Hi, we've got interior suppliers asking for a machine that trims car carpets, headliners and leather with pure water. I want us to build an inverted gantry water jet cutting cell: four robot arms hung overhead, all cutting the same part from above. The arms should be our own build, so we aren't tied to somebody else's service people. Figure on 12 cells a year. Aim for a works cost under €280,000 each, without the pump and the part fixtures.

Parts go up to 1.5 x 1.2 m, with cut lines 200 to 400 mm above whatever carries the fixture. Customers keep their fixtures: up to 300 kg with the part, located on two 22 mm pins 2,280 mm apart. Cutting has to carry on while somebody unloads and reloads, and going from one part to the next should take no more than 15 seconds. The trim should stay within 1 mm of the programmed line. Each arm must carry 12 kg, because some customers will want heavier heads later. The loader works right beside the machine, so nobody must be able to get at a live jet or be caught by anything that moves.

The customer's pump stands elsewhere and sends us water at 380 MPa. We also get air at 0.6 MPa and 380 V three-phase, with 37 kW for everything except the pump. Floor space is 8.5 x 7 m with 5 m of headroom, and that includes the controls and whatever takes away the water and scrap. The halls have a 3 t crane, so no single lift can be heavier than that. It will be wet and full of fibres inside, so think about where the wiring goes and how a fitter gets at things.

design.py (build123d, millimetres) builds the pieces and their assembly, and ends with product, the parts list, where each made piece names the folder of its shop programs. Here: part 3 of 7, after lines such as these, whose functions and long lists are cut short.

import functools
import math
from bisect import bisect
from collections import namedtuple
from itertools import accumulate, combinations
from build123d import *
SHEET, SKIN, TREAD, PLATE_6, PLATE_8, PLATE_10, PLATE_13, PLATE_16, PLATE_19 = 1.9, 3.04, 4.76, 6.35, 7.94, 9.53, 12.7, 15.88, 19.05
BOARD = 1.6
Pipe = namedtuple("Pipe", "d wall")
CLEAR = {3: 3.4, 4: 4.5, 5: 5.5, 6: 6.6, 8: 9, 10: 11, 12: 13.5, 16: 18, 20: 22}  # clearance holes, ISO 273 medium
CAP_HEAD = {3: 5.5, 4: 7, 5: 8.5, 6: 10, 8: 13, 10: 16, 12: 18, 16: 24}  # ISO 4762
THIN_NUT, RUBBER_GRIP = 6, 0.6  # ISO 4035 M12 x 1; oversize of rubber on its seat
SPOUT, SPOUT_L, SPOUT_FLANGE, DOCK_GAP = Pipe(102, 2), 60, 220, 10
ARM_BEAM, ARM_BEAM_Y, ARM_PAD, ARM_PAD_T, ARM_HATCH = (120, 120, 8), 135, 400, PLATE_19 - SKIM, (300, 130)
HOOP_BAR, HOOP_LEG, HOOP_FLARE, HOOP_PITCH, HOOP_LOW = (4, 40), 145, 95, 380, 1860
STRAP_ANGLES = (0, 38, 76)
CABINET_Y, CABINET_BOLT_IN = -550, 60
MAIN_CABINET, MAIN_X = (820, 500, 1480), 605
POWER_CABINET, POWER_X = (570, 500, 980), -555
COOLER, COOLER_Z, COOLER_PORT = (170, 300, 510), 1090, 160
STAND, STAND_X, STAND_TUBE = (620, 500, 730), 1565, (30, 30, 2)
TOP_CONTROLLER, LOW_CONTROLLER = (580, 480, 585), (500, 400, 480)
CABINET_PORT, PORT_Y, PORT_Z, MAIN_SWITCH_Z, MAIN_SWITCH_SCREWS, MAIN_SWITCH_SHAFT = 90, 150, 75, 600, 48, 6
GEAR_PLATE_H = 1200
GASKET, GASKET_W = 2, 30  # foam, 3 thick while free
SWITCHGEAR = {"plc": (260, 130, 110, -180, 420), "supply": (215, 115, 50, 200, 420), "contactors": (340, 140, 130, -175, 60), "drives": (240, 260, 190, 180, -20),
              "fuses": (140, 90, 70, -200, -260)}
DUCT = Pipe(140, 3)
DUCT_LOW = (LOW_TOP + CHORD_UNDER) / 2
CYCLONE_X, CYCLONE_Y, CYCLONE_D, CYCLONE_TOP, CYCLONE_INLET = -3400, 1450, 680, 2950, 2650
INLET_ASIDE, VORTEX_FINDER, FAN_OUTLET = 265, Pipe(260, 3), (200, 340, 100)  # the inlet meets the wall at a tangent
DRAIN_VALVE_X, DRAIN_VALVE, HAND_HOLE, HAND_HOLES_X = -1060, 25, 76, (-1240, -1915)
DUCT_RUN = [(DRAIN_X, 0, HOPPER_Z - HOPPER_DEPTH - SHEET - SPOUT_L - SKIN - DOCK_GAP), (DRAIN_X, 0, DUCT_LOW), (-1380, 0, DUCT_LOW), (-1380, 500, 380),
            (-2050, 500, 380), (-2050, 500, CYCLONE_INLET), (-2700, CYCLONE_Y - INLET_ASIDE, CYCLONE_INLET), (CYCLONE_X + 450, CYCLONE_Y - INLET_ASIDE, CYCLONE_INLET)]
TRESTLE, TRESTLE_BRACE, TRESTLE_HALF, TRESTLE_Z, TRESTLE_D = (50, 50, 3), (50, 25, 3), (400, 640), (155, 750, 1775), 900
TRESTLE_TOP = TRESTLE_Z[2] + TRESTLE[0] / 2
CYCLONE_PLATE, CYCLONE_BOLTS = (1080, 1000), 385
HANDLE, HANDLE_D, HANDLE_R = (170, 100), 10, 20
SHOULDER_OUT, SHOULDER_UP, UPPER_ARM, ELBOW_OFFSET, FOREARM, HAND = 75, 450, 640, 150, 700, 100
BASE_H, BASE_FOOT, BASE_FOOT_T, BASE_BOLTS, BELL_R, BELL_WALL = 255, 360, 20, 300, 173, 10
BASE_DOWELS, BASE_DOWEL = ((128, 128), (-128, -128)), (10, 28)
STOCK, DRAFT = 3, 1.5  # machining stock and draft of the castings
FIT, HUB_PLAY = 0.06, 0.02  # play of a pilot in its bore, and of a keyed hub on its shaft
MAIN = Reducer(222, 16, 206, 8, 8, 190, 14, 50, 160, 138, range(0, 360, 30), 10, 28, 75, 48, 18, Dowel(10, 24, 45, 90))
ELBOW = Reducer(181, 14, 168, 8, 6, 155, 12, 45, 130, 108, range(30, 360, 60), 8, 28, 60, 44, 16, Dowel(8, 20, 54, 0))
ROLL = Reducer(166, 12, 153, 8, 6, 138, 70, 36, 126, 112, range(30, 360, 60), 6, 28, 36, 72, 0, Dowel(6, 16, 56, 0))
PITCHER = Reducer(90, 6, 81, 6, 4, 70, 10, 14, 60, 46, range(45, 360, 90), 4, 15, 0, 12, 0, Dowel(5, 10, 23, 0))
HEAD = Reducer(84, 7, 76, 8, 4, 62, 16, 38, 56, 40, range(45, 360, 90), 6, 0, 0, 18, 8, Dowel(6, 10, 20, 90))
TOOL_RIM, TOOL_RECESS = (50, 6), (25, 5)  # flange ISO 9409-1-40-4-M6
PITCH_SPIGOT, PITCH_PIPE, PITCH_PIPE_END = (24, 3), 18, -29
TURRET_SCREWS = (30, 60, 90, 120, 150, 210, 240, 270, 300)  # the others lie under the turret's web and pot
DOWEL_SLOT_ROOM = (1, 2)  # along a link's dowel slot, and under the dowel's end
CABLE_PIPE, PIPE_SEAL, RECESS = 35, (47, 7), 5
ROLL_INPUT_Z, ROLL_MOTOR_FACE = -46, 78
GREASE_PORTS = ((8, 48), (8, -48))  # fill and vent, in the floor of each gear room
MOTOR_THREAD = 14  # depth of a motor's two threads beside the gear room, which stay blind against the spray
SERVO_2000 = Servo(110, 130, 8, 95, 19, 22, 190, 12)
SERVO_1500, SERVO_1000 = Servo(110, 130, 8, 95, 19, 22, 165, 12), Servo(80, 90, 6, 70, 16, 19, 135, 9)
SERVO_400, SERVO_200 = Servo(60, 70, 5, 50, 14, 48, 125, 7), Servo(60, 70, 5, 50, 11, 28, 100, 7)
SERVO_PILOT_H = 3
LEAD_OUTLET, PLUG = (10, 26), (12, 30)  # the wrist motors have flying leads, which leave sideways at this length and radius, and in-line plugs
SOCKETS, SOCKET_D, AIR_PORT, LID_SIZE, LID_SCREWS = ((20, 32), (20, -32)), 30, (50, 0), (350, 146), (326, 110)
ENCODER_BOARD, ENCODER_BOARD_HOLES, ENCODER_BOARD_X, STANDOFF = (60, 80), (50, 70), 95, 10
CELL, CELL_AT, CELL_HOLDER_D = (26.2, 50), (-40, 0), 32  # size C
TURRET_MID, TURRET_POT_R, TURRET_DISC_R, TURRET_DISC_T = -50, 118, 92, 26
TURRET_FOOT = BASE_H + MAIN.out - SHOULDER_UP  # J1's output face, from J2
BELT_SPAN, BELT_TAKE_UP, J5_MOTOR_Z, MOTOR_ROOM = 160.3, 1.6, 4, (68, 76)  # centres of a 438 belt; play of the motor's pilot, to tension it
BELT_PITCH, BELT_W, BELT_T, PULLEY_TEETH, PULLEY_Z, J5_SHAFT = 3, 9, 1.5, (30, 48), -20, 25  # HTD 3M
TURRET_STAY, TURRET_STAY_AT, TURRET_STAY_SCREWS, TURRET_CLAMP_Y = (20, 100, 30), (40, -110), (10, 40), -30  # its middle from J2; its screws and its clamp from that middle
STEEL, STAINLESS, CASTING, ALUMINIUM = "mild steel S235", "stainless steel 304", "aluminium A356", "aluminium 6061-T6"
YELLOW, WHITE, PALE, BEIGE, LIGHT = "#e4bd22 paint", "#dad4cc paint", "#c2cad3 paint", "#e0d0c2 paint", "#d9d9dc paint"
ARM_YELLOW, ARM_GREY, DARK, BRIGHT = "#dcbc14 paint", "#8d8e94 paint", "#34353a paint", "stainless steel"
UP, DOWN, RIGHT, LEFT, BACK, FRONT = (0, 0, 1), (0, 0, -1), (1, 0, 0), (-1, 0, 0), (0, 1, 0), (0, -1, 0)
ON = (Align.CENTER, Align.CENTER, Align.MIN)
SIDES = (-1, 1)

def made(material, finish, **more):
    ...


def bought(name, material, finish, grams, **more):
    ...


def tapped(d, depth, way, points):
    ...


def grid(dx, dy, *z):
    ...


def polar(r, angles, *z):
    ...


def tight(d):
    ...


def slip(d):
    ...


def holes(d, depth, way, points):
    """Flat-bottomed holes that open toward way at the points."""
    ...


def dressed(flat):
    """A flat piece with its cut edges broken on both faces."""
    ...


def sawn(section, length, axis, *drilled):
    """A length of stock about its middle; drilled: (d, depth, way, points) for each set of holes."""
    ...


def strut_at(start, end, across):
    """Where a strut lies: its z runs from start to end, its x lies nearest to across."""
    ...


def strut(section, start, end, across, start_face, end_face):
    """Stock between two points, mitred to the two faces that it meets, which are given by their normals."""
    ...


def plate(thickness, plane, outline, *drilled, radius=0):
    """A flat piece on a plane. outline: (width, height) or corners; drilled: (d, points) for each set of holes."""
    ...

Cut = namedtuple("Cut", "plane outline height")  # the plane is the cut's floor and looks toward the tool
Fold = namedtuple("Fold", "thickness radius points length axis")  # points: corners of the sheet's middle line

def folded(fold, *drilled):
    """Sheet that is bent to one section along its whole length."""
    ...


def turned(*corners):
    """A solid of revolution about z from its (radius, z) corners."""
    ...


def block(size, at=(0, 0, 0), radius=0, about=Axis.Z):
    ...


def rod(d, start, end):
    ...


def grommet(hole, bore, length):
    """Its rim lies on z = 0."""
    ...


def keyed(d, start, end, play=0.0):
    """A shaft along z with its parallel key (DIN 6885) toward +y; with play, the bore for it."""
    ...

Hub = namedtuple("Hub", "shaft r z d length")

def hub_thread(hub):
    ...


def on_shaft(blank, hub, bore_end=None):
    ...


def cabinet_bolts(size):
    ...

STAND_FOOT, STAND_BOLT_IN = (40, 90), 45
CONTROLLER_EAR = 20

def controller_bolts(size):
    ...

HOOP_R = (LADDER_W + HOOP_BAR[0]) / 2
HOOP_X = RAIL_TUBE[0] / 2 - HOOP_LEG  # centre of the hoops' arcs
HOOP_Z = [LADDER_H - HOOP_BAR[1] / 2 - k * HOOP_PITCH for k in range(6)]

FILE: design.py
@made(STEEL, YELLOW)
def make_cage_strap():
    return sawn(HOOP_BAR, HOOP_Z[0] - HOOP_Z[-1] + HOOP_BAR[1], "Z")


def flare_run(angle):
    x, y = polar(HOOP_R, [180 + angle])[0]
    return (HOOP_X - HOOP_FLARE + x, y, HOOP_LOW + HOOP_BAR[1] / 2), (HOOP_X + x, y, HOOP_Z[-1] - HOOP_BAR[1] / 2), (x, y, 0)


@made(STEEL, YELLOW)
def make_middle_flare_strap():
    return strut(HOOP_BAR, *flare_run(STRAP_ANGLES[0]), UP, UP)


@made(STEEL, YELLOW)
def make_inner_flare_strap():
    return strut(HOOP_BAR, *flare_run(STRAP_ANGLES[1]), UP, UP)


@made(STEEL, YELLOW)
def make_outer_flare_strap():
    return strut(HOOP_BAR, *flare_run(STRAP_ANGLES[2]), UP, UP)


# ---- Cabinets; their covers look toward +y
def shell_fold(size):
    x, y = size[0] / 2 - SHEET / 2, size[1] / 2
    return Fold(SHEET, 2, [(-x, y), (-x, SHEET / 2 - y), (x, SHEET / 2 - y), (x, y)], size[2] - TREAD - SKIN, "Z")


def cover_screws(size):
    return [(s * (size[0] / 2 - 22), k * (size[2] / 2 - 60)) for s in SIDES for k in (-1, 0, 1)]


def cabinet_floor(size):
    return plate(TREAD, Plane.XY, size[:2], (CLEAR[8], cabinet_bolts(size)), radius=4)


def cabinet_frame(size):
    with BuildPart() as frame:
        with BuildSketch(Plane.XZ):
            Rectangle(size[0], size[2])
            RectangleRounded(size[0] - 80, size[2] - 80, 10, mode=Mode.SUBTRACT)
            with Locations(*cover_screws(size)):
                Circle(3, mode=Mode.SUBTRACT)
        extrude(amount=PLATE_6)
    return frame.part


def cabinet_cover(size, vented):
    with BuildPart() as cover:
        with BuildSketch(Plane.XZ):
            RectangleRounded(size[0] - 10, size[2] - 10, 8)
            with Locations(*cover_screws(size)):
                Circle(CLEAR[6] / 2, mode=Mode.SUBTRACT)
            if vented:
                with Locations((0, 180 - size[2] / 2), (0, size[2] / 2 - 180)):
                    with GridLocations(1, 16, 1, 6):
                        SlotOverall(240, 6, mode=Mode.SUBTRACT)
        extrude(amount=SHEET)
    return dressed(cover.part)


COOLER_SCREWS = grid(COOLER[1] - 60, COOLER[2] - 60)
EYE_BOLTS = grid(MAIN_CABINET[0] - 50, MAIN_CABINET[1] - 50)


MAIN_SWITCH_POINTS = grid(MAIN_SWITCH_SCREWS, MAIN_SWITCH_SCREWS, 0)


def side_holes(size, d, side, points):
    """Holes in a cabinet's side wall, by their y and their height above the deck."""
    return d, SHEET, (side, 0, 0), [(side * size[0] / 2, y, z - TREAD - shell_fold(size).length / 2) for y, z in points]


@made(STEEL, LIGHT)
def make_main_cabinet():
    rows = [(CLEAR[6], 1, [(y, COOLER_Z + z) for y, z in COOLER_SCREWS]), (COOLER_PORT, 1, [(0, COOLER_Z + s * COOLER[2] / 4) for s in SIDES]),
            (CLEAR[4], 1, [(PORT_Y + y, MAIN_SWITCH_Z + z) for y, z, _ in MAIN_SWITCH_POINTS]), (12, 1, [(PORT_Y, MAIN_SWITCH_Z)]),
            *[(CABINET_PORT, side, [(PORT_Y, PORT_Z)]) for side in SIDES]]
    return folded(shell_fold(MAIN_CABINET), *[side_holes(MAIN_CABINET, *row) for row in rows])


@made(STEEL, LIGHT)
def make_main_cabinet_floor():
    return cabinet_floor(MAIN_CABINET)


@made(STEEL, LIGHT)
def make_main_cabinet_roof():
    return plate(SKIN, Plane.XY, MAIN_CABINET[:2], (CLEAR[10], EYE_BOLTS), radius=4)


@made(STEEL, LIGHT)
def make_main_cabinet_frame():
    return cabinet_frame(MAIN_CABINET)


@made(STEEL, LIGHT)
def make_main_cabinet_cover():
    return cabinet_cover(MAIN_CABINET, vented=False)


@bought("self-adhesive foam gasket 30 x 3, cut to 806 x 1466", "foam EPDM", "black rubber", 60)
def make_cover_gasket():
    w, h = MAIN_CABINET[0] - 14, MAIN_CABINET[2] - 14
    with BuildPart() as gasket:
        with BuildSketch(Plane.XZ):
            Rectangle(w, h)
            Rectangle(w - 2 * GASKET_W, h - 2 * GASKET_W, mode=Mode.SUBTRACT)
            with Locations(*cover_screws(MAIN_CABINET)):
                Circle(CLEAR[6] / 2, mode=Mode.SUBTRACT)
        extrude(amount=GASKET)
    return gasket.part


def gear_screws(name):
    w, h, _, x, z = SWITCHGEAR[name]
    return [(x + s * (w / 2 + 8), z) for s in SIDES]


@made(STEEL, LIGHT)
def make_gear_plate():
    return plate(TREAD, Plane.XZ, (MAIN_CABINET[0] - 2 * SHEET, GEAR_PLATE_H), (4, [p for name in SWITCHGEAR for p in gear_screws(name)]))


@made(STEEL, LIGHT)
def make_power_cabinet():
    return folded(shell_fold(POWER_CABINET), side_holes(POWER_CABINET, CABINET_PORT, 1, [(PORT_Y, PORT_Z)]))


@made(STEEL, LIGHT)
def make_power_cabinet_floor():
    return cabinet_floor(POWER_CABINET)


@made(STEEL, LIGHT)
def make_power_cabinet_roof():
    return plate(SKIN, Plane.XY, POWER_CABINET[:2], radius=4)


@made(STEEL, LIGHT)
def make_power_cabinet_frame():
    return cabinet_frame(POWER_CABINET)


@made(STEEL, LIGHT)
def make_power_cabinet_cover():
    return cabinet_cover(POWER_CABINET, vented=True)


def switchgear(name, modules):
    """Units side by side on a base strip with two ears; +z stands off the gear plate."""
    w, h, deep = SWITCHGEAR[name][:3]
    with BuildPart() as unit:
        Box(w + 32, 30, 3, align=ON)
        with GridLocations(w / modules, 1, modules, 1):
            Box(w / modules - 1, h, deep, align=ON)
        holes(CLEAR[4], 3, UP, [(s * (w / 2 + 8), 0, 3) for s in SIDES])
    return unit.part


@bought("modular safety PLC 24 V with fieldbus, 48 inputs, 24 outputs and four 8k2 inputs for safety edges", "PC-ABS V0", "#44505c plastic", 1400)
def make_plc():
    return switchgear("plc", 6)


@bought("enclosed power supply 24 V 600 W, 25 A", "aluminium", "aluminium", 1000)
def make_power_supply():
    return switchgear("supply", 1)


@bought("electronic circuit protector 24 V, eight channels of 1 to 6 A", "PA6 V0", "grey plastic", 400)
def make_circuit_protector():
    return switchgear("fuses", 8)


@bought("switchgear 400 V: main breaker 80 A, two contactors 80 A with 24 V coils, starters for fan and rotary valve, six branch breakers", "PA6 V0", "grey plastic", 6500)
def make_contactors():
    return switchgear("contactors", 5)


@bought("load-break switch 400 V 80 A, for panel mounting on 48 x 48", "PA6 V0", "grey plastic", 400, threads=tapped(4, 10, UP, MAIN_SWITCH_POINTS))
def make_main_switch():
    with BuildPart() as switch:
        add(block((70, 80, 70), (0, 0, -35), 4))
        Box(MAIN_SWITCH_SHAFT, MAIN_SWITCH_SHAFT, SHEET + 30, align=ON)
        holes(4, 10, UP, MAIN_SWITCH_POINTS)
    return switch.part


@bought("lockable handle for a load-break switch, 64 square", "PA6", "red plastic", 80)
def make_main_switch_handle():
    with BuildPart() as handle:
        add(block((64, 64, 4), (0, 0, 2), 5))
        add(block((14, 56, 30), (0, 0, 15), 5))
        Box(MAIN_SWITCH_SHAFT + 0.1, MAIN_SWITCH_SHAFT + 0.1, 30, align=ON, mode=Mode.SUBTRACT)
        holes(CLEAR[4], 4, UP, [(x, y, 4) for x, y, _ in MAIN_SWITCH_POINTS])
    return handle.part


@bought("drive unit 400 V: two servo axes 1.5 kW and two door inverters 0.75 kW, safe torque off", "aluminium", "black paint", 9000)
def make_drive_unit():
    return switchgear("drives", 4)


@bought("three-phase transformer 380 to 200 V, 13 kVA", "electrical steel", "#50545a paint", 75000)
def make_transformer():
    with BuildPart() as transformer:
        add(block((POWER_CABINET[0] - 90, 90, 5), (0, 0, 2.5)))
        for s in SIDES:
            add(block((30, POWER_CABINET[1] - 90, 5), (s * (POWER_CABINET[0] / 2 - CABINET_BOLT_IN), 0, 2.5)))
        add(block((380, 90, 380), (0, 0, 195)))
        for x in (-125, 0, 125):
            add(block((115, 170, 230), (x, 0, 195), 30))
        holes(CLEAR[8], 5, UP, [(x, y, 5) for x, y in cabinet_bolts(POWER_CABINET)])
    return transformer.part


@bought("cabinet cooler 230 V 500 W", "steel DC01", LIGHT, 16000, threads=tapped(6, 14, LEFT, [(0, y, z) for y, z in COOLER_SCREWS]))
def make_cooler():
    with BuildPart() as cooler:
        add(block(COOLER, (COOLER[0] / 2, 0, 0), 8))
        with Locations(*[(COOLER[0], 0, z) for z in range(-180, 181, 40)]):  # louvres
            Box(10, COOLER[1] - 70, 14, mode=Mode.SUBTRACT)
        holes(6, 14, LEFT, [(0, y, z) for y, z in COOLER_SCREWS])
    return cooler.part


@bought("eye bolt DIN 580 M10", STEEL, "zinc steel", 110, threads=[{"male": True, "d": 10, "pitch": 1.5, "from": [0, 0, 0], "to": [0, 0, -17]}])
def make_eye_bolt():
    with BuildPart() as eye:
        add(turned((0, -17), (5, -17), (5, 0), (12.5, 0), (9, 8), (0, 8)))
        with Locations((0, 0, 24)):
            Torus(17.5, 5, rotation=(90, 0, 0))
    return eye.part


STAND_LEG_L = STAND[2] - 2 * TREAD


@made(STEEL, LIGHT)
def make_stand_foot():
    return plate(TREAD, Plane.XY, STAND_FOOT, (CLEAR[8], [(0, STAND_BOLT_IN - 25)]), radius=4)


@made(STEEL, LIGHT)
def make_stand_leg():
    return sawn(STAND_TUBE, STAND_LEG_L, "Z")


@made(STEEL, LIGHT)
def make_stand_rail():
    return sawn(STAND_TUBE, STAND[0] - 2 * STAND_TUBE[0], "X")


@made(STEEL, LIGHT)
def make_stand_tie():
    return sawn(STAND_TUBE, STAND[1] - 2 * STAND_TUBE[0], "Y")


SHELF = (STAND[0], TOP_CONTROLLER[1] + 3 * CONTROLLER_EAR + 20)


@made(STEEL, LIGHT)
def make_shelf():
    return plate(TREAD, Plane.XY, SHELF, (CLEAR[8], [(x, y + math.copysign(15, y)) for x, y in controller_bolts(TOP_CONTROLLER)]), radius=6)


def controller(size, reach):
    """A robot controller on two skids; its back, with fan and air ducts, looks toward -y."""
    w, deep, h = size
    bolts = [(x, y + math.copysign(reach, y), 4) for x, y in controller_bolts(size)]
    with BuildPart() as case:
        add(block((w, deep, h), (0, 0, 40 + h / 2), 6))
        for s in SIDES:
            add(block((40, deep - 20, 40), (s * (w / 2 - 50), 0, 20)))
            add(block((40, deep + 2 * (CONTROLLER_EAR + reach) + 4, 4), (s * (w / 2 - 50), 0, 2)))
            add(block((26, 12, h - 170), (s * w * 0.28, -deep / 2, 40 + h / 2)))
        with Locations(Plane((0, -deep / 2, 40 + h * 0.54), z_dir=FRONT)):
            with PolarLocations(30, 6):
                Hole(13, 10)
        with Locations(*[(k * w / 8, -deep / 2, h + 20) for k in range(-3, 4)]):
            Box(w / 14, 12, 8, mode=Mode.SUBTRACT)
        holes(CLEAR[8], 4, UP, bolts)
    return case.part

@bought("robot controller with two six-axis amplifiers, 200 V 6 kVA", "steel DC01", LIGHT, 85000)
def make_robot_controller():
    return controller(TOP_CONTROLLER, 15)


@bought("amplifier cabinet for two further arms, 200 V 6 kVA", "steel DC01", LIGHT, 55000)
def make_amplifier_cabinet():
    return controller(LOW_CONTROLLER, 0)


# ---- Suction duct and cyclone
def duct_run(k):
    a, b = Vector(DUCT_RUN[k]), Vector(DUCT_RUN[k + 1])
    return tuple(a), tuple(b), BACK if abs((b - a).normalized().Y) < 0.5 else RIGHT


def duct(k):
    ways = [(Vector(b) - Vector(a)).normalized() for a, b in zip(DUCT_RUN, DUCT_RUN[1:])]
    return strut(DUCT, *duct_run(k), ways[k] + ways[max(k - 1, 0)], ways[k] + ways[min(k + 1, len(ways) - 1)])


def on_duct(k, x, way):
    """The way and the point of a level duct's skin at x, in the duct's own coordinates."""
    own, skin = Plane(strut_at(*duct_run(k))), Vector(x, *DUCT_RUN[k][1:]) + Vector(way) * DUCT.d / 2
    return tuple(Vector(way).dot(axis) for axis in (own.x_dir, own.y_dir, own.z_dir)), [tuple(own.to_local_coords(skin))]


def hand_hole(k, x):
    """Slugs are raked out of the low leg here; a coupling band shuts it."""
    way, (skin,) = on_duct(k, x, UP)
    return round_cut(HAND_HOLE, 21, Vector(skin) - Vector(way) * 20, way)


DRAIN_HOLES = [(DRAIN_VALVE, 2 * DUCT.wall, *on_duct(1, DRAIN_VALVE_X, DOWN))]


@made(STEEL, "white paint")
def make_duct_mouth():
    return duct(0)


@made(STEEL, "white paint")
def make_bed_duct():
    return machined(duct(1), [hand_hole(1, HAND_HOLES_X[0])], DRAIN_HOLES)


@made(STEEL, "white paint")
def make_rising_duct():
    return duct(2)


@made(STEEL, "white paint")
def make_wall_duct():
    return machined(duct(3), [hand_hole(3, HAND_HOLES_X[1])], [])


@made(STEEL, "white paint")
def make_upright_duct():
    return duct(4)


@made(STEEL, "white paint")
def make_high_duct():
    return duct(5)


@made(STEEL, "white paint")
def make_inlet_duct():
    return duct(6)


@bought("push-on lip seal for a 140 pipe", "rubber EPDM", "black rubber", 110)
def make_dock_seal():
    """z = 0 is the duct's mouth; the spout flange bends the lip down by 2."""
    r, grip, lip = DUCT.d / 2, (DUCT.d - RUBBER_GRIP) / 2, DOCK_GAP + 2
    return turned((grip, -25), (r + 5, -25), (r + 5, 1), (r + 22, lip - 3), (r + 22, lip), (r - DUCT.wall, 2), (r - DUCT.wall, 0), (grip, 0))


@bought("wrap-round coupling band for a 140 pipe, 100 wide, with two worm clips", "rubber EPDM", "black rubber", 350)
def make_duct_coupling():
    return sawn(Pipe(DUCT.d + 10, 5 + RUBBER_GRIP / 2), 100, "X")


DUCT_FOOT_X = -1150


@made(STEEL, "white paint")
def make_duct_saddle():
    with BuildPart() as saddle:
        with BuildSketch(Plane.YZ):
            Rectangle(DUCT.d + 20, DUCT_LOW - TREAD - 30, align=(Align.CENTER, Align.MIN))
            with Locations((0, DUCT_LOW - TREAD)):
                Circle(DUCT.d / 2 + 0.2, mode=Mode.SUBTRACT)
        extrude(amount=PLATE_6)
    return saddle.part


@made(STEEL, "white paint")
def make_duct_foot():
    return plate(TREAD, Plane.XY, (100, 240), (CLEAR[12], [(0, s * 100) for s in SIDES]), radius=8)


T = TRESTLE[0]
TRESTLE_LEG_RUN = ((TRESTLE_HALF[1], 0, TRESTLE_Z[1] + T / 2), (TRESTLE_HALF[0], 0, TRESTLE_Z[2] - T / 2), BACK)
HIGH_BRACE_RUN = ((80 - TRESTLE_HALF[1], T / 4, TRESTLE_Z[1] + T / 2), (TRESTLE_HALF[0] - 70, T / 4, TRESTLE_Z[2] - T / 2), RIGHT)
LOW_BRACE_RUN = ((-TRESTLE_HALF[1] + T / 2, T / 4, TRESTLE_Z[0] + 70), (TRESTLE_HALF[1] - T / 2, T / 4, TRESTLE_Z[1] - 70), UP)


@made(STEEL, LIGHT)
def make_trestle_leg():
    return sawn(TRESTLE, TRESTLE_Z[1] - T / 2 - TREAD, "Z")


@made(STEEL, LIGHT)
def make_trestle_foot():
    return plate(TREAD, Plane.XY, (130, 80), (CLEAR[12], [(s * 46, 0) for s in SIDES]), radius=6)


@made(STEEL, LIGHT)
def make_trestle_low_rail():
    return sawn(TRESTLE, 2 * TRESTLE_HALF[1] - T, "X")


@made(STEEL, LIGHT)
def make_trestle_knee_rail():
    return sawn(TRESTLE, 2 * TRESTLE_HALF[1] + T + 6, "X")


@made(STEEL, LIGHT)
def make_trestle_top_rail():
    return sawn(TRESTLE, 2 * TRESTLE_HALF[0] + T + 6, "X")


@made(STEEL, LIGHT)
def make_trestle_raker():
    return strut(TRESTLE, *TRESTLE_LEG_RUN, UP, UP)


@made(STEEL, LIGHT)
def make_trestle_high_brace():
    return strut(TRESTLE_BRACE, *HIGH_BRACE_RUN, UP, UP)


@made(STEEL, LIGHT)
def make_trestle_low_brace():
    return strut(TRESTLE_BRACE, *LOW_BRACE_RUN, RIGHT, RIGHT)


@made(STEEL, LIGHT)
def make_trestle_tie():
    return sawn(TRESTLE, TRESTLE_D - T, "Y")


@made(STEEL, LIGHT)
def make_trestle_handle():
    w, h = HANDLE
    with BuildPart() as handle:
        with BuildLine():
            FilletPolyline((-w / 2, 0, 0), (-w / 2, 0, h), (w / 2, 0, h), (w / 2, 0, 0), radius=HANDLE_R)
        with BuildSketch():
            with Locations((-w / 2, 0)):
                Circle(HANDLE_D / 2)
        sweep()
    return handle.part


CYCLONE_POINTS = polar(CYCLONE_BOLTS, (45, 135, 225, 315))


@made(STEEL, LIGHT)
def make_cyclone_plate():
    return dressed(plate(PLATE_6, Plane.XY, CYCLONE_PLATE, (CYCLONE_D + 6, [(0, 0)]), (CLEAR[12], CYCLONE_POINTS), radius=20))


CYCLONE = "cyclone separator 680 with fan 400 V 15 kW and rotary valve with gear motor 400 V 0.37 kW"
CYCLONE_Z = TRESTLE_TOP + PLATE_6
CYCLONE_H = CYCLONE_TOP - CYCLONE_Z


@bought(CYCLONE, "steel DC01", "white paint", 150000)
def make_cyclone():
    r, inlet = CYCLONE_D / 2, CYCLONE_INLET - CYCLONE_Z
    mouth = DUCT_RUN[-1][0] - CYCLONE_X
    with BuildPart() as vessel:
        add(turned((0, -760), (110, -760), (r, -80), (r, 0), (r + 70, 0), (r + 70, 10), (r, 10), (r, CYCLONE_H - 12), (r + 15, CYCLONE_H - 12), (r + 15, CYCLONE_H), (0, CYCLONE_H)))
        add(rod(DUCT.d, (0, -INLET_ASIDE, inlet), (mouth, -INLET_ASIDE, inlet)))
        add(turned((0, -760), (100, -760), (r - 4, -80), (r - 4, CYCLONE_H - 4), (0, CYCLONE_H - 4)), mode=Mode.SUBTRACT)
        holes(DUCT.d - 2 * DUCT.wall, mouth, RIGHT, [(mouth, -INLET_ASIDE, inlet)])
        add(rod(VORTEX_FINDER.d, (0, 0, inlet - 2 * DUCT.d), (0, 0, CYCLONE_H)))
        holes(VORTEX_FINDER.d - 2 * VORTEX_FINDER.wall, CYCLONE_H, UP, [(0, 0, CYCLONE_H)])
        holes(CLEAR[12], 10, UP, [(x, y, 10) for x, y in CYCLONE_POINTS])
    return vessel.part


@bought(CYCLONE, "cast iron", "#5a5c30 paint", 40000)
def make_rotary_valve():
    with BuildPart() as valve:
        add(block((250, 330, 240), (0, 0, -880), 25, Axis.Y))
        add(block((170, 350, 170), (0, 0, -880), 20, Axis.Y))  # end covers
        add(rod(60, (0, -195, -880), (0, 195, -880)))
        for x, z in grid(110, 110):
            add(rod(18, (x, -183, z - 880), (x, 183, z - 880)))
        add(block((130, 110, 150), (0, 250, -880), 15, Axis.Y))  # gear motor
        add(rod(130, (0, 250, -805), (0, 250, -620)))
        holes(200, 40, UP, [(0, 0, -760)])
        holes(200, 40, DOWN, [(0, 0, -1000)])
    return valve.part


@bought(CYCLONE, "aluminium", "#3c4454 paint", 120000)
def make_suction_fan():
    mouth = (90, FAN_OUTLET[1] / 2, CYCLONE_H + 55)
    with BuildPart() as fan:
        add(turned((0, CYCLONE_H), (200, CYCLONE_H), (200, CYCLONE_H + 110), (125, CYCLONE_H + 110), (125, CYCLONE_H + 400), (100, CYCLONE_H + 430), (0, CYCLONE_H + 430)))
        add(block((120, 70, 120), (0, -150, CYCLONE_H + 250), 8))
        add(block(FAN_OUTLET, mouth))
        add(rod(390, (0, 0, CYCLONE_H + 10), (0, 0, CYCLONE_H + 100)), mode=Mode.SUBTRACT)
        add(block((FAN_OUTLET[0] - 10, FAN_OUTLET[1], FAN_OUTLET[2] - 10), mouth), mode=Mode.SUBTRACT)
        holes(VORTEX_FINDER.d - 2 * VORTEX_FINDER.wall, 10, DOWN, [(0, 0, CYCLONE_H)])
    return fan.part


# ---- Servo motors: housing with stator, rotor, brake and encoder of one bought unit
def servo_screws(m, *z):
    return polar(m.pcd / 2, (45, 135, 225, 315), *z)


def servo_levels(m):
    """Where the stator, the brake and the encoder end."""
    return -round(0.58 * m.length), -round(0.8 * m.length), -m.length


def servo_outline(m):
    relief = CAP_HEAD[m.screw] + 2
    with BuildSketch() as outline:
        RectangleRounded(m.size, m.size, m.size / 8)
        with Locations(*[(x + math.copysign(relief / 2, x), y + math.copysign(relief / 2, y)) for x, y in servo_screws(m)]):
            RectangleRounded(2 * relief, 2 * relief, relief / 2, mode=Mode.SUBTRACT)
    return outline.sketch


def servo_housing(m):
    back = servo_levels(m)[0]
    with BuildPart() as housing:
        add(block((m.size, m.size, m.flange), (0, 0, -m.flange / 2), m.size / 8))
        extrude(servo_outline(m), amount=-back, dir=DOWN)
        Cylinder(m.pilot / 2 - FIT / 2, SERVO_PILOT_H, align=ON)
        holes(0.45 * m.size + 1, -back - m.flange - 4, DOWN, [(0, 0, back)])  # the stator's bore
        holes(m.shaft + 0.2, m.length, UP, [(0, 0, SERVO_PILOT_H)])
        holes(CLEAR[m.screw], m.flange, UP, servo_screws(m, 0))
    return housing.part


def servo_rotor(m):
    back, brake, _ = servo_levels(m)
    with BuildPart() as rotor:
        add(rod(m.shaft, (0, 0, brake - 8), (0, 0, m.reach)))
        add(keyed(m.shaft, max(m.reach - 16, SERVO_PILOT_H + 2), m.reach))
        add(rod(0.45 * m.size, (0, 0, back + 0.3), (0, 0, -m.flange - 4.3)))  # magnets
        add(rod(0.6 * m.size, (0, 0, back - 9), (0, 0, back - 5)))  # brake disc
        add(rod(0.4 * m.size, (0, 0, brake - 8), (0, 0, brake - 6)))  # code disc
    return rotor.part


def servo_brake(m):
    back, brake, _ = servo_levels(m)
    with BuildPart() as coil:
        extrude(Plane.XY.offset(brake) * servo_outline(m), amount=back - brake, dir=UP)
        holes(0.6 * m.size + 1, 4.6, UP, [(0, 0, back - 4.7)])
        holes(m.shaft + 0.2, m.length, UP, [(0, 0, back)])
    return coil.part


def servo_encoder(m):
    _, brake, end = servo_levels(m)
    r = 0.38 * m.size
    with BuildPart() as cap:
        add(turned((0, end), (r - 3, end), (r, end + 3), (r, brake), (r - 3, brake), (r - 3, end + 3), (0, end + 3)))
        add(rod(2 * r - 5, (0, 0, brake - 12), (0, 0, brake - 10.4)))  # its board
        if m is SERVO_200:
            add(block([LEAD_OUTLET[0]] * 3, (0, LEAD_OUTLET[1], (brake + end) / 2), 2, Axis.X))
        else:
            add(rod(14, (0, r - 2, (brake + end) / 2), (0, m.size / 2 - 1, (brake + end) / 2)))  # socket
    return cap.part


MAIN_MOTOR = "AC servo motor 1.5 kW 200 V, 4.8 N m, 110 square, with brake 24 V and absolute encoder"


@bought(MAIN_MOTOR, "electrical steel", "black paint", 4100)
def make_main_motor_stator():
    return servo_housing(SERVO_1500)


@bought(MAIN_MOTOR, "steel C45", "bright steel", 1400)
def make_main_motor_rotor():
    return servo_rotor(SERVO_1500)


@bought(MAIN_MOTOR, "mild steel S235", "#26272b paint", 1300)
def make_main_motor_brake():
    return servo_brake(SERVO_1500)


@bought(MAIN_MOTOR, "PC", "#b01c18 plastic", 200)
def make_main_motor_encoder():
    return servo_encoder(SERVO_1500)


SHOULDER_MOTOR = "AC servo motor 2 kW 200 V, 6.4 N m, 110 square, with brake 24 V and absolute encoder"


@bought(SHOULDER_MOTOR, "electrical steel", "black paint", 5000)
def make_shoulder_motor_stator():
    return servo_housing(SERVO_2000)


@bought(SHOULDER_MOTOR, "steel C45", "bright steel", 1700)
def make_shoulder_motor_rotor():
    return servo_rotor(SERVO_2000)


@bought(SHOULDER_MOTOR, "mild steel S235", "#26272b paint", 1400)
def make_shoulder_motor_brake():
    return servo_brake(SERVO_2000)


@bought(SHOULDER_MOTOR, "PC", "#b01c18 plastic", 200)
def make_shoulder_motor_encoder():
    return servo_encoder(SERVO_2000)


ELBOW_MOTOR = "AC servo motor 1 kW 200 V, 3.2 N m, 80 square, with brake 24 V and absolute encoder"


@bought(ELBOW_MOTOR, "electrical steel", "black paint", 2100)
def make_elbow_motor_stator():
    return servo_housing(SERVO_1000)


@bought(ELBOW_MOTOR, "steel C45", "bright steel", 700)
def make_elbow_motor_rotor():
    return servo_rotor(SERVO_1000)


@bought(ELBOW_MOTOR, "mild steel S235", "#26272b paint", 650)
def make_elbow_motor_brake():
    return servo_brake(SERVO_1000)


@bought(ELBOW_MOTOR, "PC", "#b01c18 plastic", 130)
def make_elbow_motor_encoder():
    return servo_encoder(SERVO_1000)


ROLL_MOTOR = "AC servo motor 0.4 kW 200 V, 1.27 N m, 60 square, with brake 24 V and absolute encoder"


@bought(ROLL_MOTOR, "electrical steel", "black paint", 1000)
def make_roll_motor_stator():
    return servo_housing(SERVO_400)


@bought(ROLL_MOTOR, "steel C45", "bright steel", 300)
def make_roll_motor_rotor():
    return servo_rotor(SERVO_400)


@bought(ROLL_MOTOR, "mild steel S235", "#26272b paint", 380)
def make_roll_motor_brake():
    return servo_brake(SERVO_400)


@bought(ROLL_MOTOR, "PC", "#2a2b30 plastic", 90)
def make_roll_motor_encoder():
    return servo_encoder(SERVO_400)


WRIST_MOTOR = "AC servo motor 0.2 kW 200 V, 0.64 N m, 60 square, with brake 24 V, absolute encoder and flying lead"


@bought(WRIST_MOTOR, "electrical steel", "black paint", 700)
def make_wrist_motor_stator():
    return servo_housing(SERVO_200)


@bought(WRIST_MOTOR, "steel C45", "bright steel", 200)
def make_wrist_motor_rotor():
    return servo_rotor(SERVO_200)


@bought(WRIST_MOTOR, "mild steel S235", "#26272b paint", 330)
def make_wrist_motor_brake():
    return servo_brake(SERVO_200)


@bought(WRIST_MOTOR, "PC", "#b01c18 plastic", 80)
def make_wrist_motor_encoder():
    return servo_encoder(SERVO_200)


@bought("in-line plug and socket, keyed, 12 poles, 250 V 3 A, IP67, on an adhesive saddle", "PA6", "black plastic", 18)
def make_motor_plug():
    d, length = PLUG
    with BuildPart() as plug:
        add(rod(d, (-length / 2, 0, d / 2 + 1), (length / 2, 0, d / 2 + 1)))
        Box(length / 2, d - 2, d / 2, align=ON)
    return plug.part


# ---- Reducers; their teeth and cycloid discs stay undrawn
def case_screws(g, *z):
    return polar(g.pcd / 2, [(k + 0.5) * 360 / g.count for k in range(g.count)], *z)


def output_screws(g, *z):
    return polar(g.out_pcd / 2, g.out_angles, *z)


def dowel_point(g, *z):
    return polar(g.dowel.r, [g.dowel.angle], *z)[0]


def output_threads(g):
    return tapped(g.out_screw, 2 * g.out_screw, UP, output_screws(g, g.out))


def reducer_case(g, bore_from, hole=None):
    """Pilot, drilled flange and the race of the main bearing."""
    body, neck, race = g.body / 2 - FIT / 2, g.pcd / 2 - CAP_HEAD[g.screw] / 2 - 1, g.face / 2 + 0.15
    top = g.out - min(RECESS + 1, g.out - g.flange - 3)
    with BuildPart() as case:
        add(turned((0, -g.pilot), (body - 1, -g.pilot), (body, 1 - g.pilot), (body, 0), (g.od / 2, 0), (g.od / 2, g.flange), (neck, g.flange), (neck, top), (0, top)))
        add(turned((0, bore_from), (race, bore_from), (race, 1.85), (race + 2, 1.85), (race + 2, g.flange + 0.15), (race, g.flange + 0.15), (race, top), (0, top)), mode=Mode.SUBTRACT)
        holes(hole or CLEAR[g.screw], g.flange, UP, case_screws(g, g.flange))
        with Locations((0, 0, top)):
            with PolarLocations(neck, 4):  # zero notches
                Box(4, 1.5, 3, mode=Mode.SUBTRACT)
    return case.part


def reducer_output(g, start, fit=tight):
    r = g.face / 2
    with BuildPart() as carrier:
        add(turned((g.bore / 2, start), (r, start), (r, 2), (r + 2, 2), (r + 2, g.flange), (r, g.flange), (r, g.out - 0.8), (r - 0.8, g.out), (g.bore / 2, g.out)))
        holes(g.out_screw, 2 * g.out_screw, UP, output_screws(g, g.out))
        holes(fit(g.dowel.d), g.dowel.length / 2 + (fit is slip), UP, [dowel_point(g, g.out)])
    return carrier.part


SUN_R, WHEEL_W = 24, 11
INPUT_MODULE, INPUT_TEETH = 1.5, 18
INPUT_R = INPUT_MODULE * INPUT_TEETH / 2


def gear_levels(g):
    """The lower faces of the three spur gears and of the centre gear's wheel."""
    spur = -g.pilot - 10
    return spur, spur - 2 - WHEEL_W


def cycloid_carrier(g):
    """The output with its three crank gears, and the pipe that takes the cables through."""
    (spur, wheel), crank = gear_levels(g), (g.body / 2 - 4 + SUN_R) / 2
    with BuildPart() as carrier:
        add(reducer_output(g, 2 - g.pilot))
        add(turned((g.bore / 2, 2 - g.pilot), (CABLE_PIPE / 2, 2 - g.pilot), (CABLE_PIPE / 2, 2 - g.room - g.floor), (CABLE_PIPE / 2 - 1, -g.room - g.floor), (g.bore / 2, -g.room - g.floor)))
        add(turned((CABLE_PIPE / 2 - 1, wheel - 1.7), (SUN_R, wheel - 1.7), (SUN_R, wheel - 0.2), (CABLE_PIPE / 2 - 1, wheel - 0.2)))  # circlip under the centre gear
        with Locations((0, 0, spur)):
            with PolarLocations(crank, 3, 60):
                Cylinder(crank - SUN_R - 0.2, 8, align=ON)
                with Locations((0, 0, -1)):
                    Cylinder(8, 14, align=ON)
    return carrier.part


def centre_gear(g):
    wheel, bore = gear_levels(g)[1], CABLE_PIPE / 2 + 0.05
    rim = g.offset - INPUT_R - 0.2
    return turned((bore, wheel), (rim, wheel), (rim, wheel + WHEEL_W), (SUN_R, wheel + WHEEL_W), (SUN_R, 1.8 - g.pilot), (bore, 1.8 - g.pilot))


INPUT_L = 16


def input_hub(m):
    if m.shaft > 14:
        return Hub(m.shaft, round(0.88 * m.shaft), m.reach - 8, 4, 5)
    return Hub(m.shaft, m.shaft / 2 + 4, m.reach - INPUT_L + 3, 3, 3)


def input_gear(m):
    """In its motor's coordinates, on the keyed end of the shaft."""
    return on_shaft(rod(2 * input_hub(m).r, (0, 0, m.reach - INPUT_L), (0, 0, m.reach)), input_hub(m))


def stem_gear(g, m):
    """A thick hub with a blind bore takes the motor's shaft; the teeth are cut in the solid beyond it."""
    hub, start, shoulder, end = input_hub(m), SERVO_PILOT_H + 1, m.reach + 4, gear_levels(g)[1] + WHEEL_W + g.room + g.floor
    return on_shaft(turned((0, start), (hub.r, start), (hub.r, shoulder), (INPUT_R, shoulder), (INPUT_R, end - 0.5), (INPUT_R - 0.5, end), (0, end)), hub, m.reach + 0.5)


MAIN_REDUCER = "hollow cycloidal reducer 222 across, 32.5 to 1, 784 N m, with centre and input gear 82 to 18, module 1.5"
ELBOW_REDUCER = "hollow cycloidal reducer 181 across, 36.5 to 1, 265 N m, with centre and input gear 62 to 18, module 1.5"
ROLL_REDUCER = "hollow hypoid reducer 138, 60 to 1, 60 N m, sealed"
PITCH_REDUCER = "strain wave reducer, flat hollow unit 20, 50 to 1, 25 N m, with a cable pipe of 15 bore on its output"
HEAD_REDUCER = "strain wave reducer, gearhead 17, 50 to 1, 16 N m, flange ISO 9409-1-40-4-M6"
GEAR_STEEL = "case-hardening steel 16MnCr5"


@bought(MAIN_REDUCER, "bearing steel", "#3a3c42 steel", 4800)
def make_main_reducer_case():
    return reducer_case(MAIN, -MAIN.pilot)


@bought(MAIN_REDUCER, "bearing steel", "ground steel", 9800, threads=output_threads(MAIN))
def make_main_reducer_carrier():
    return cycloid_carrier(MAIN)


@bought(MAIN_REDUCER, GEAR_STEEL, "bright steel", 1100)
def make_main_centre_gear():
    return centre_gear(MAIN)


@bought(MAIN_REDUCER, GEAR_STEEL, "bright steel", 175, threads=hub_thread(input_hub(SERVO_1500)))
def make_main_input_gear():
    return stem_gear(MAIN, SERVO_1500)


@bought(ELBOW_REDUCER, "bearing steel", "#3a3c42 steel", 2900)
def make_elbow_reducer_case():
    return reducer_case(ELBOW, -ELBOW.pilot)


@bought(ELBOW_REDUCER, "bearing steel", "ground steel", 5600, threads=output_threads(ELBOW))
def make_elbow_reducer_carrier():
    return cycloid_carrier(ELBOW)


@bought(ELBOW_REDUCER, GEAR_STEEL, "bright steel", 700)
def make_elbow_centre_gear():
    return centre_gear(ELBOW)


@bought(ELBOW_REDUCER, GEAR_STEEL, "bright steel", 120, threads=hub_thread(input_hub(SERVO_1000)))
def make_elbow_input_gear():
    return stem_gear(ELBOW, SERVO_1000)


@bought(ROLL_REDUCER, "aluminium", "#3a3c42 steel", 2300)
def make_roll_reducer_case():
    with BuildPart() as case:
        add(reducer_case(ROLL, ROLL_INPUT_Z + 11))
        holes(CABLE_PIPE + 0.3, ROLL.pilot, UP, [(0, 0, 0)])
        holes(SERVO_400.shaft + 8.3, SERVO_400.reach + 0.2, LEFT, [(-ROLL_MOTOR_FACE, ROLL.offset, ROLL_INPUT_Z)])
    return case.part


@bought(ROLL_REDUCER, "bearing steel", "ground steel", 3300, threads=output_threads(ROLL))
def make_roll_reducer_output():
    with BuildPart() as output:
        add(reducer_output(ROLL, ROLL_INPUT_Z + 11.2))
        add(turned((ROLL.bore / 2, -ROLL.pilot), (CABLE_PIPE / 2, -ROLL.pilot), (CABLE_PIPE / 2, 0), (ROLL.bore / 2, 0)))
    return output.part


@bought(ROLL_REDUCER, GEAR_STEEL, "bright steel", 30, threads=hub_thread(input_hub(SERVO_400)))
def make_roll_pinion():
    return input_gear(SERVO_400)


@bought(PITCH_REDUCER, "bearing steel", "grey steel", 420, threads=tapped(PITCHER.screw, PITCHER.flange, DOWN, case_screws(PITCHER, 0)))
def make_pitch_reducer_case():
    with BuildPart() as case:
        add(reducer_case(PITCHER, -0.15, PITCHER.screw))
        holes(J5_SHAFT + 0.2, PITCHER.pilot, UP, [(0, 0, 0)])
        holes(48.3, 7, UP, [(0, 0, 0)])
    return case.part


@bought(PITCH_REDUCER, "bearing steel", "ground steel", 260, threads=output_threads(PITCHER))
def make_pitch_reducer_output():
    """Its spigot centres the wrist, and its pipe keeps J6's cable off the fast input shaft."""
    bore, pipe, spigot, top, end = PITCHER.bore / 2, PITCH_PIPE / 2, PITCH_SPIGOT[0] / 2 - HUB_PLAY, PITCHER.out + PITCH_SPIGOT[1], PITCH_PIPE_END
    with BuildPart() as output:
        add(reducer_output(PITCHER, 0, slip))
        add(turned((bore + 1, end), (pipe, end), (pipe, 1), (spigot, 1), (spigot, top - 0.5), (spigot - 0.5, top), (bore + 2, top), (bore, top - 2), (bore, end + 1)))
    return output.part


@bought(PITCH_REDUCER, "bearing steel", "bright steel", 110)
def make_pitch_wave_generator():
    end = PULLEY_Z - BELT_W / 2 - 1.5
    with BuildPart() as generator:
        add(rod(48, (0, 0, -6.85), (0, 0, -0.2)))
        add(rod(J5_SHAFT, (0, 0, end), (0, 0, -1)))
        add(keyed(J5_SHAFT, end, end + BELT_W + 3))
        Hole(PITCH_PIPE / 2 + 0.5)
    return generator.part


@bought(HEAD_REDUCER, "bearing steel", "grey steel", 480)
def make_head_reducer_case():
    with BuildPart() as case:
        add(reducer_case(HEAD, 2.2))
        holes(SERVO_200.shaft + 8.2, HEAD.pilot + 3, UP, [(0, 0, 3)])
    return case.part


@bought(HEAD_REDUCER, "bearing steel", "ground steel", 620, threads=output_threads(HEAD))
def make_tool_flange():
    with BuildPart() as flange:
        add(reducer_output(HEAD, 2.4, slip) - block((HEAD.od, HEAD.od, 2), (0, 0, 1.4)))
        rim, step = TOOL_RIM[0] / 2, HEAD.out - TOOL_RIM[1]
        add(turned((rim, step), (HEAD.od / 2, step), (HEAD.od / 2, HEAD.out), (rim - 0.5, HEAD.out), (rim, HEAD.out - 0.5)), mode=Mode.SUBTRACT)
        holes(*TOOL_RECESS, UP, [(0, 0, HEAD.out)])
        add(block((1.5, 3, 3), (0, HEAD.face / 2, step)), mode=Mode.SUBTRACT)  # zero notch
    return flange.part


@bought(HEAD_REDUCER, "bearing steel", "bright steel", 24, threads=hub_thread(input_hub(SERVO_200)))
def make_head_wave_generator():
    return input_gear(SERVO_200)


@bought("rotary shaft seal 35 x 47 x 7 NBR", "rubber NBR", "black rubber", 10)
def make_pipe_seal():
    r, big, h = CABLE_PIPE / 2, PIPE_SEAL[0] / 2, PIPE_SEAL[1]
    return turned((r, 0), (big, 0), (big, h), (big - 1.5, h), (big - 1.5, 2), (r + 2, 2), (r + 2, h - 2), (r, h - 2))


@bought("slit sealing grommet for a 28 hole and a 16 cable", "rubber NBR", "black rubber", 5)
def make_base_grommet():
    return grommet(MAIN.bore, 16, 8)


@bought("slit sealing grommet for a 28 hole and a 13 cable", "rubber NBR", "black rubber", 5)
def make_shoulder_grommet():
    return grommet(MAIN.bore, 13, 8)


@bought("slit sealing grommet for a 25 hole and a 13 cable", "rubber NBR", "black rubber", 4)
def make_cover_grommet():
    return grommet(25, 13, 6)


@bought("slit sealing grommet for a 28 hole and a 9 cable", "rubber NBR", "black rubber", 6)
def make_forearm_grommet():
    return grommet(ROLL.bore, 9, 8)


def pulley_r(teeth):
    return teeth * BELT_PITCH / math.tau - 0.38


def pulley(teeth, hub, flanged):
    r, half = pulley_r(teeth), BELT_W / 2 + (0.5 if flanged else 1.5)
    with BuildPart() as wheel:
        with BuildSketch(Plane.XY.offset(-half)):
            Circle(r)
            with PolarLocations(r - 0.3, teeth):
                Circle(0.9, mode=Mode.SUBTRACT)
        extrude(amount=2 * half)
        if flanged:
            with Locations((0, 0, half + 0.5), (0, 0, -half - 0.5)):
                Cylinder(r + 2.5, 1)
    return on_shaft(wheel.part, hub)


MOTOR_PULLEY_HUB, WRIST_PULLEY_HUB = Hub(SERVO_200.shaft, pulley_r(PULLEY_TEETH[0]), 0, 3, 6), Hub(J5_SHAFT, pulley_r(PULLEY_TEETH[1]), 0, 4, 8)


@bought("timing pulley HTD 3M, 30 teeth, 9 wide, flanged, bore 11 with keyway", "aluminium", "aluminium", 18, threads=hub_thread(MOTOR_PULLEY_HUB))
def make_motor_pulley():
    return pulley(PULLEY_TEETH[0], MOTOR_PULLEY_HUB, flanged=True)


@bought("timing pulley HTD 3M, 48 teeth, 9 wide, plain, bore 25 with keyway", "aluminium", "aluminium", 40, threads=hub_thread(WRIST_PULLEY_HUB))
def make_wrist_pulley():
    """Without flanges, so the belt slides off it."""
    return pulley(PULLEY_TEETH[1], WRIST_PULLEY_HUB, flanged=False)


def hull(*circles):
    """The outline round (x, y, radius) circles, given anticlockwise."""
    normals = []
    for (x0, y0, r0), (x1, y1, r1) in zip(circles, circles[1:] + circles[:1]):
        normals.append(math.atan2(y1 - y0, x1 - x0) - math.acos((r0 - r1) / math.hypot(x1 - x0, y1 - y0)))
    on = lambda c, a: (c[0] + c[2] * math.cos(a), c[1] + c[2] * math.sin(a))
    with BuildSketch() as outline:
        with BuildLine():
            for k, c in enumerate(circles):
                a, b = normals[k - 1], normals[k]
                ThreePointArc(on(c, a), on(c, a + (b - a) % math.tau / 2), on(c, b))
                Line(on(c, b), on(circles[(k + 1) % len(circles)], b))
        make_face()
    return outline.sketch


@bought("timing belt HTD 3M, 438 long, 9 wide", "rubber CR", "black rubber", 10)
def make_belt():
    loop = lambda more: hull((0, 0, pulley_r(PULLEY_TEETH[1]) + more), (-BELT_SPAN, 0, pulley_r(PULLEY_TEETH[0]) + more))
    with BuildPart() as belt:
        extrude(loop(BELT_T) - loop(0.02), amount=BELT_W / 2, both=True)
    return belt.part


# ---- Cast links: each is its casting, less its machined faces and its holes
SLOPE = math.tan(math.radians(DRAFT))


def round_cut(d, height, at, way=UP):
    return Cut(Plane(at, z_dir=way), Face(Wire.make_circle(d / 2)), height)


def flat_cut(size, height, at, way=UP, across=RIGHT):
    return Cut(Plane(at, x_dir=across, z_dir=way), RectangleRounded(*size, 10, mode=Mode.PRIVATE).face(), height)


def dowel_slot(g, seat):
    """A link's recess centres it on the reducer's output; the dowel only clocks it, by the flanks of this radial slot. seat: the output's face, its z into the link."""
    along, under = DOWEL_SLOT_ROOM
    depth = g.dowel.length / 2 + under
    floor = Plane(dowel_point(g, depth), x_dir=dowel_point(g, 0), z_dir=DOWN)
    return Cut(Plane(seat.location * floor.location), SlotOverall(g.dowel.d + along, slip(g.dowel.d), mode=Mode.PRIVATE).face(), depth)


def machined(casting, cuts, drilled):
    with BuildPart() as link:
        add(casting)
        for cut in cuts:
            extrude(cut.plane * cut.outline, amount=cut.height, dir=cut.plane.z_dir, mode=Mode.SUBTRACT)
        for row in drilled:
            holes(*row)
    return link.part


def drafted(circles, parting, end, edge=0):
    """A hull of circles that tapers from the parting to its end, where its edge may be rounded."""
    less = SLOPE * abs(end - parting)
    with BuildPart() as half:
        loft([Plane.XY.offset(parting) * hull(*circles), Plane.XY.offset(end) * hull(*[(x, y, r - less) for x, y, r in circles])], ruled=True)
        if edge:
            fillet(half.edges().group_by(Axis.Z)[-1 if end > parting else 0], edge)
    return half.part


def rounded_box(x0, x1, y0, y1, r):
    return [(x1 - r, y0 + r, r), (x1 - r, y1 - r, r), (x0 + r, y1 - r, r), (x0 + r, y0 + r, r)]


def cone(r, start, end, at=(0, 0), edge=0):
    """A round boss of radius r at its start, with draft toward its end."""
    small, way = r - SLOPE * abs(end - start), math.copysign(1, end - start)
    with BuildPart() as boss:
        with Locations((*at, 0)):
            add(turned((0, start), (r, start), (small, end), (0, end)))
        if edge:
            fillet(boss.edges().filter_by(GeomType.CIRCLE).sort_by(Axis.Z)[-1 if way > 0 else 0], edge)
    return boss.part


def drafted_slab(low, high, along, parting):
    """Bounds a boss that lies in the parting: both of its end faces lean back by the draft."""
    lean = 100 * SLOPE
    with BuildPart() as slab:
        with BuildSketch(Plane((0, 0, parting), x_dir=along, z_dir=Vector(along).cross(Vector(UP)))):
            Polygon((low, 0), (low + lean, -100), (high - lean, -100), (high, 0), (high - lean, 100), (low + lean, 100), align=None)
        extrude(amount=300, both=True)
    return slab.part


def gear_room(g):
    return cone(g.body / 2 - STOCK + 0.5, STOCK, STOCK - g.room, edge=3)


def pot_cuts(g, m, seat_d):
    """The seat and room of a hollow reducer, the seat of its pipe seal, and the pilot for its motor at -x."""
    back = -g.room - g.floor
    return [round_cut(seat_d, STOCK + 1, (0, 0, 0)), round_cut(g.body, g.room, (0, 0, -g.room)), round_cut(PIPE_SEAL[0], PIPE_SEAL[1], (0, 0, -g.room - PIPE_SEAL[1])),
            round_cut(CABLE_PIPE + 2, g.floor + STOCK + 1, (0, 0, back - STOCK - 1)), round_cut(2 * max(input_hub(m).r, INPUT_R + INPUT_MODULE) + 2, g.floor + STOCK + 1, (-g.offset, 0, back - STOCK - 1)),
            round_cut(m.pilot, SERVO_PILOT_H + 0.5, (-g.offset, 0, back + SERVO_PILOT_H + 0.5), DOWN)]


def motor_points(g, m, z):
    return [(x - g.offset, y, z) for x, y in servo_screws(m)]


def grease_ports(g):
    return [(x, y, -g.room - g.floor) for x, y in GREASE_PORTS]


def pot_holes(g, m):
    points = sorted(motor_points(g, m, -g.room - g.floor))
    beside_room, under_room = points[:2], points[2:]
    return [(g.screw, 2.5 * g.screw, UP, case_screws(g, 0)), (m.screw, g.floor + 2, DOWN, under_room), (m.screw, MOTOR_THREAD, DOWN, beside_room), (8, g.floor, DOWN, grease_ports(g))]


# Base
BASE_CEILING = -MAIN.room - MAIN.floor
LID_Z = -BASE_H - ARM_PAD_T - SKIN  # the connector plate lies on the roof, over the pad's hatch


def base_skin():
    foot, shoulder, pot = -BASE_H - STOCK, BASE_CEILING + 12, TURRET_POT_R + 3
    with BuildPart() as bell:
        with BuildSketch(Plane.XZ) as half:
            Polygon((0, foot), (BELL_R + 2, foot), (BELL_R - 4, shoulder), (pot, shoulder + 12), (pot - 2, STOCK), (0, STOCK), align=None)
            fillet([v for v in half.vertices() if v.X > 0 and shoulder - 1 < v.Y < 0], 16)
        revolve(axis=Axis.Z)
        for x, y in grid(BASE_BOLTS, BASE_BOLTS):  # four lugs
            add(drafted([(x, y, (BASE_FOOT - BASE_BOLTS) / 2), (0.6 * x, 0.6 * y, 44)], foot, BASE_FOOT_T - BASE_H + 2))
    return bell.part


def base_room():
    return cone(BELL_R + 2 - BELL_WALL, -BASE_H - STOCK, BASE_CEILING - STOCK, edge=10)


def base_casting():
    return base_skin() - base_room() - gear_room(MAIN)


BASE_BOLT_HOLES = (CLEAR[16], BASE_FOOT_T, UP, grid(BASE_BOLTS, BASE_BOLTS, BASE_FOOT_T - BASE_H))
BASE_SPOT_FACES = [round_cut(38, 4, p) for p in BASE_BOLT_HOLES[-1]]
BASE_CUTS = [*pot_cuts(MAIN, SERVO_1500, 2 * TURRET_POT_R + 12), *BASE_SPOT_FACES,
             flat_cut((BASE_FOOT + 12, BASE_FOOT + 12), STOCK + 1, (0, 0, -BASE_H), DOWN), round_cut(2 * 139, STOCK + 1, (0, 0, BASE_CEILING), DOWN)]
BASE_HOLES = [*pot_holes(MAIN, SERVO_1500), BASE_BOLT_HOLES, (slip(BASE_DOWEL[0]), BASE_FOOT_T + STOCK, DOWN, [(x, y, -BASE_H) for x, y in BASE_DOWELS])]


@made(CASTING, DARK)
def make_base():
    return machined(base_casting(), BASE_CUTS, BASE_HOLES)


ENCODER_BOARD_POINTS = [(x + ENCODER_BOARD_X, y) for x, y in grid(*ENCODER_BOARD_HOLES)]


@made(STEEL, DARK)
def make_connector_plate():
    """It lifts off with the encoder board; the cell is changed from above, under its cap."""
    return plate(SKIN, Plane.XY, LID_SIZE, (CLEAR[6], grid(*LID_SCREWS)), (SOCKET_D + 0.4, [*SOCKETS, CELL_AT]), (12.5, [AIR_PORT]), (3, ENCODER_BOARD_POINTS), radius=8)


@bought("push-in bulkhead union M12 x 1 for 4 mm air tube, 10 bar", "brass", "nickel", 15, threads=[{"male": True, "d": 12, "pitch": 1, "from": [0, 0, 0], "to": [0, 0, -18]}])
def make_air_union():
    with BuildPart() as union:
        add(hexagon(17, 8))
        add(rod(12, (0, 0, 0), (0, 0, -18)))
        Hole(2)
    return union.part


@bought("circular panel socket M30, keyed, 28 poles, 250 V 20 A, IP67", "brass", "nickel", 90, threads=[{"male": True, "d": SOCKET_D, "pitch": 1.5, "from": [0, 0, -0.5], "to": [0, 0, -14]}])
def make_arm_socket():
    r = SOCKET_D / 2
    return turned((0, -14), (r, -14), (r, 0), (r + 4, 0), (r + 4, 4), (r, 4), (r, 24), (r - 2, 24), (r - 2, 8), (0, 8))


CELL_SEAT, CELL_CAP_L = -10, 10
CELL_CAP_THREAD = {"d": CELL_HOLDER_D, "pitch": 1.5}


@bought("panel holder M30 for one C cell, IP67, with lead and plug", "PA6", "black plastic", 30,
        threads=[{"male": True, "d": SOCKET_D, "pitch": 1.5, "from": [0, 0, -0.5], "to": [0, 0, -14]}, {"male": True, **CELL_CAP_THREAD, "from": [0, 0, CELL_SEAT + CELL[1] - 2], "to": [0, 0, CELL_SEAT + CELL[1] - 2 - CELL_CAP_L]}])
def make_cell_holder():
    r, out, bore, top = SOCKET_D / 2, CELL_HOLDER_D / 2, CELL[0] / 2 + 0.2, CELL_SEAT + CELL[1] - 2
    return turned((0, -14), (r, -14), (r, 0), (r + 4, 0), (r + 4, 4), (out, 4), (out, top), (bore, top), (bore, CELL_SEAT), (0, CELL_SEAT))


@bought("lithium cell ER26500, size C, 3.6 V 8.5 Ah", "stainless steel 304", "#6c50a0 plastic", 52)
def make_encoder_cell():
    """Keeps the six turn counters, 0.22 mA in all, for four years."""
    return rod(CELL[0], (0, 0, CELL_SEAT), (0, 0, CELL_SEAT + CELL[1]))


@bought("screw cap M32 x 1.5 with seal and contact, for a cell holder", "PA6", "black plastic", 10,
        threads=[{"male": False, **CELL_CAP_THREAD, "from": [0, 0, CELL_SEAT + CELL[1] - CELL_CAP_L], "to": [0, 0, CELL_SEAT + CELL[1]]}])
def make_cell_cap():
    r, top = CELL_HOLDER_D / 2, CELL_SEAT + CELL[1]
    return turned((r, top - CELL_CAP_L), (r + 3, top - CELL_CAP_L), (r + 3, top + 3), (0, top + 3), (0, top), (r, top))


@bought("panel nut M30 x 1.5", "brass", "nickel", 20, threads=[{"male": False, "d": SOCKET_D, "pitch": 1.5, "from": [0, 0, 0], "to": [0, 0, 6]}])
def make_socket_nut():
    with BuildPart() as nut:
        with BuildSketch():
            RegularPolygon(18, 6, major_radius=False)
            Circle(SOCKET_D / 2, mode=Mode.SUBTRACT)
        extrude(amount=6)
    return nut.part

@bought("hexagon standoff M3 x 10, stud 3 long", "brass", "nickel", 2, threads=[{"male": True, "d": 3, "pitch": 0.5, "from": [0, 0, 0], "to": [0, 0, -3]}, *tapped(3, 6, UP, [(0, 0, STANDOFF)])])
def make_standoff():
    with BuildPart() as pillar:
        with BuildSketch():
            RegularPolygon(2.75, 6, major_radius=False)
        extrude(amount=STANDOFF)
        add(rod(3, (0, 0, 0), (0, 0, -3)))
        holes(3, 6, UP, [(0, 0, STANDOFF)])
    return pillar.part


@made("FR4", "green")
def make_encoder_board():
    return plate(BOARD, Plane.XY, ENCODER_BOARD, (3.2, grid(*ENCODER_BOARD_HOLES)))


# Turret: J2's pot on two legs over the disc that J1 turns; only the pot's rim shows
TURRET_AXIS = Plane((-SHOULDER_OUT, TURRET_FOOT, TURRET_MID), x_dir=RIGHT, z_dir=BACK)
TURRET_BACK, TURRET_SEAT = -MAIN.room - MAIN.floor, TURRET_FOOT - RECESS + TURRET_DISC_T
TURRET_BOLTS = [tuple(TURRET_AXIS.from_local_coords(p)) for p in polar(MAIN.out_pcd / 2, TURRET_SCREWS, TURRET_DISC_T - RECESS)]
TURRET_WINDOW = rounded_box(-SHOULDER_OUT - 26, -SHOULDER_OUT + 18, TURRET_SEAT + 4, -88, 12)
TURRET_STAY_POINTS = [(TURRET_STAY_AT[0], TURRET_STAY_AT[1] + y, TURRET_BACK) for y in TURRET_STAY_SCREWS]


def turret_skin():
    web = [(0, 0, TURRET_POT_R + 3), (-118, 48, 20), (-132, -122, 22), (-16, -126, 18)]
    low, high = TURRET_FOOT - RECESS - 5.5, TURRET_SEAT + 5
    disc = rod(2 * TURRET_DISC_R, (-SHOULDER_OUT, low - 1, TURRET_MID), (-SHOULDER_OUT, high + 1, TURRET_MID)) & drafted_slab(low, high, BACK, TURRET_MID)
    with BuildPart() as turret:
        add(drafted(web, TURRET_MID, TURRET_BACK - STOCK, 3))
        add(drafted(web, TURRET_MID, TURRET_MID + 16, 8))
        add(cone(TURRET_POT_R + 1, TURRET_MID, STOCK))
        for end in (TURRET_BACK - STOCK - 1, STOCK):
            grown = [(x, y, r + SLOPE * abs(end - TURRET_MID)) for x, y, r in TURRET_WINDOW]
            add(drafted(grown, end, TURRET_MID), mode=Mode.SUBTRACT)
        add(disc)
        add(drafted([(-36, -113, 12), (4, -116, 14)], TURRET_MID, STOCK - 1))  # fills the wedge between pot and disc
    return turret.part


def turret_casting():
    return turret_skin() - gear_room(MAIN)


TURRET_CUTS = [*pot_cuts(MAIN, SERVO_1500, 2 * TURRET_POT_R + 4), flat_cut((176, 130), STOCK + 1, (-60, 0, TURRET_BACK), DOWN),
               flat_cut((130, 30), 45, (-SHOULDER_OUT, TURRET_SEAT + 15, 0)), flat_cut((44, 30), 50, (-SHOULDER_OUT - 60, TURRET_SEAT + 15, TURRET_MID + 23)),
               flat_cut((164, 30), 73, (-SHOULDER_OUT, TURRET_SEAT + 15, TURRET_MID - 23), DOWN),
               round_cut(2 * TURRET_DISC_R + 6, 6.5, (-SHOULDER_OUT, TURRET_FOOT - RECESS, TURRET_MID), FRONT), round_cut(MAIN.face + FIT, RECESS, tuple(TURRET_AXIS.origin), FRONT),
               round_cut(MAIN.bore, TURRET_DISC_T + 8, (-SHOULDER_OUT, TURRET_SEAT + 8, TURRET_MID), FRONT), dowel_slot(MAIN, TURRET_AXIS),
               flat_cut((TURRET_STAY[0] + 10, TURRET_STAY[1] + 20), STOCK + 1, (*TURRET_STAY_AT, TURRET_BACK), DOWN)]
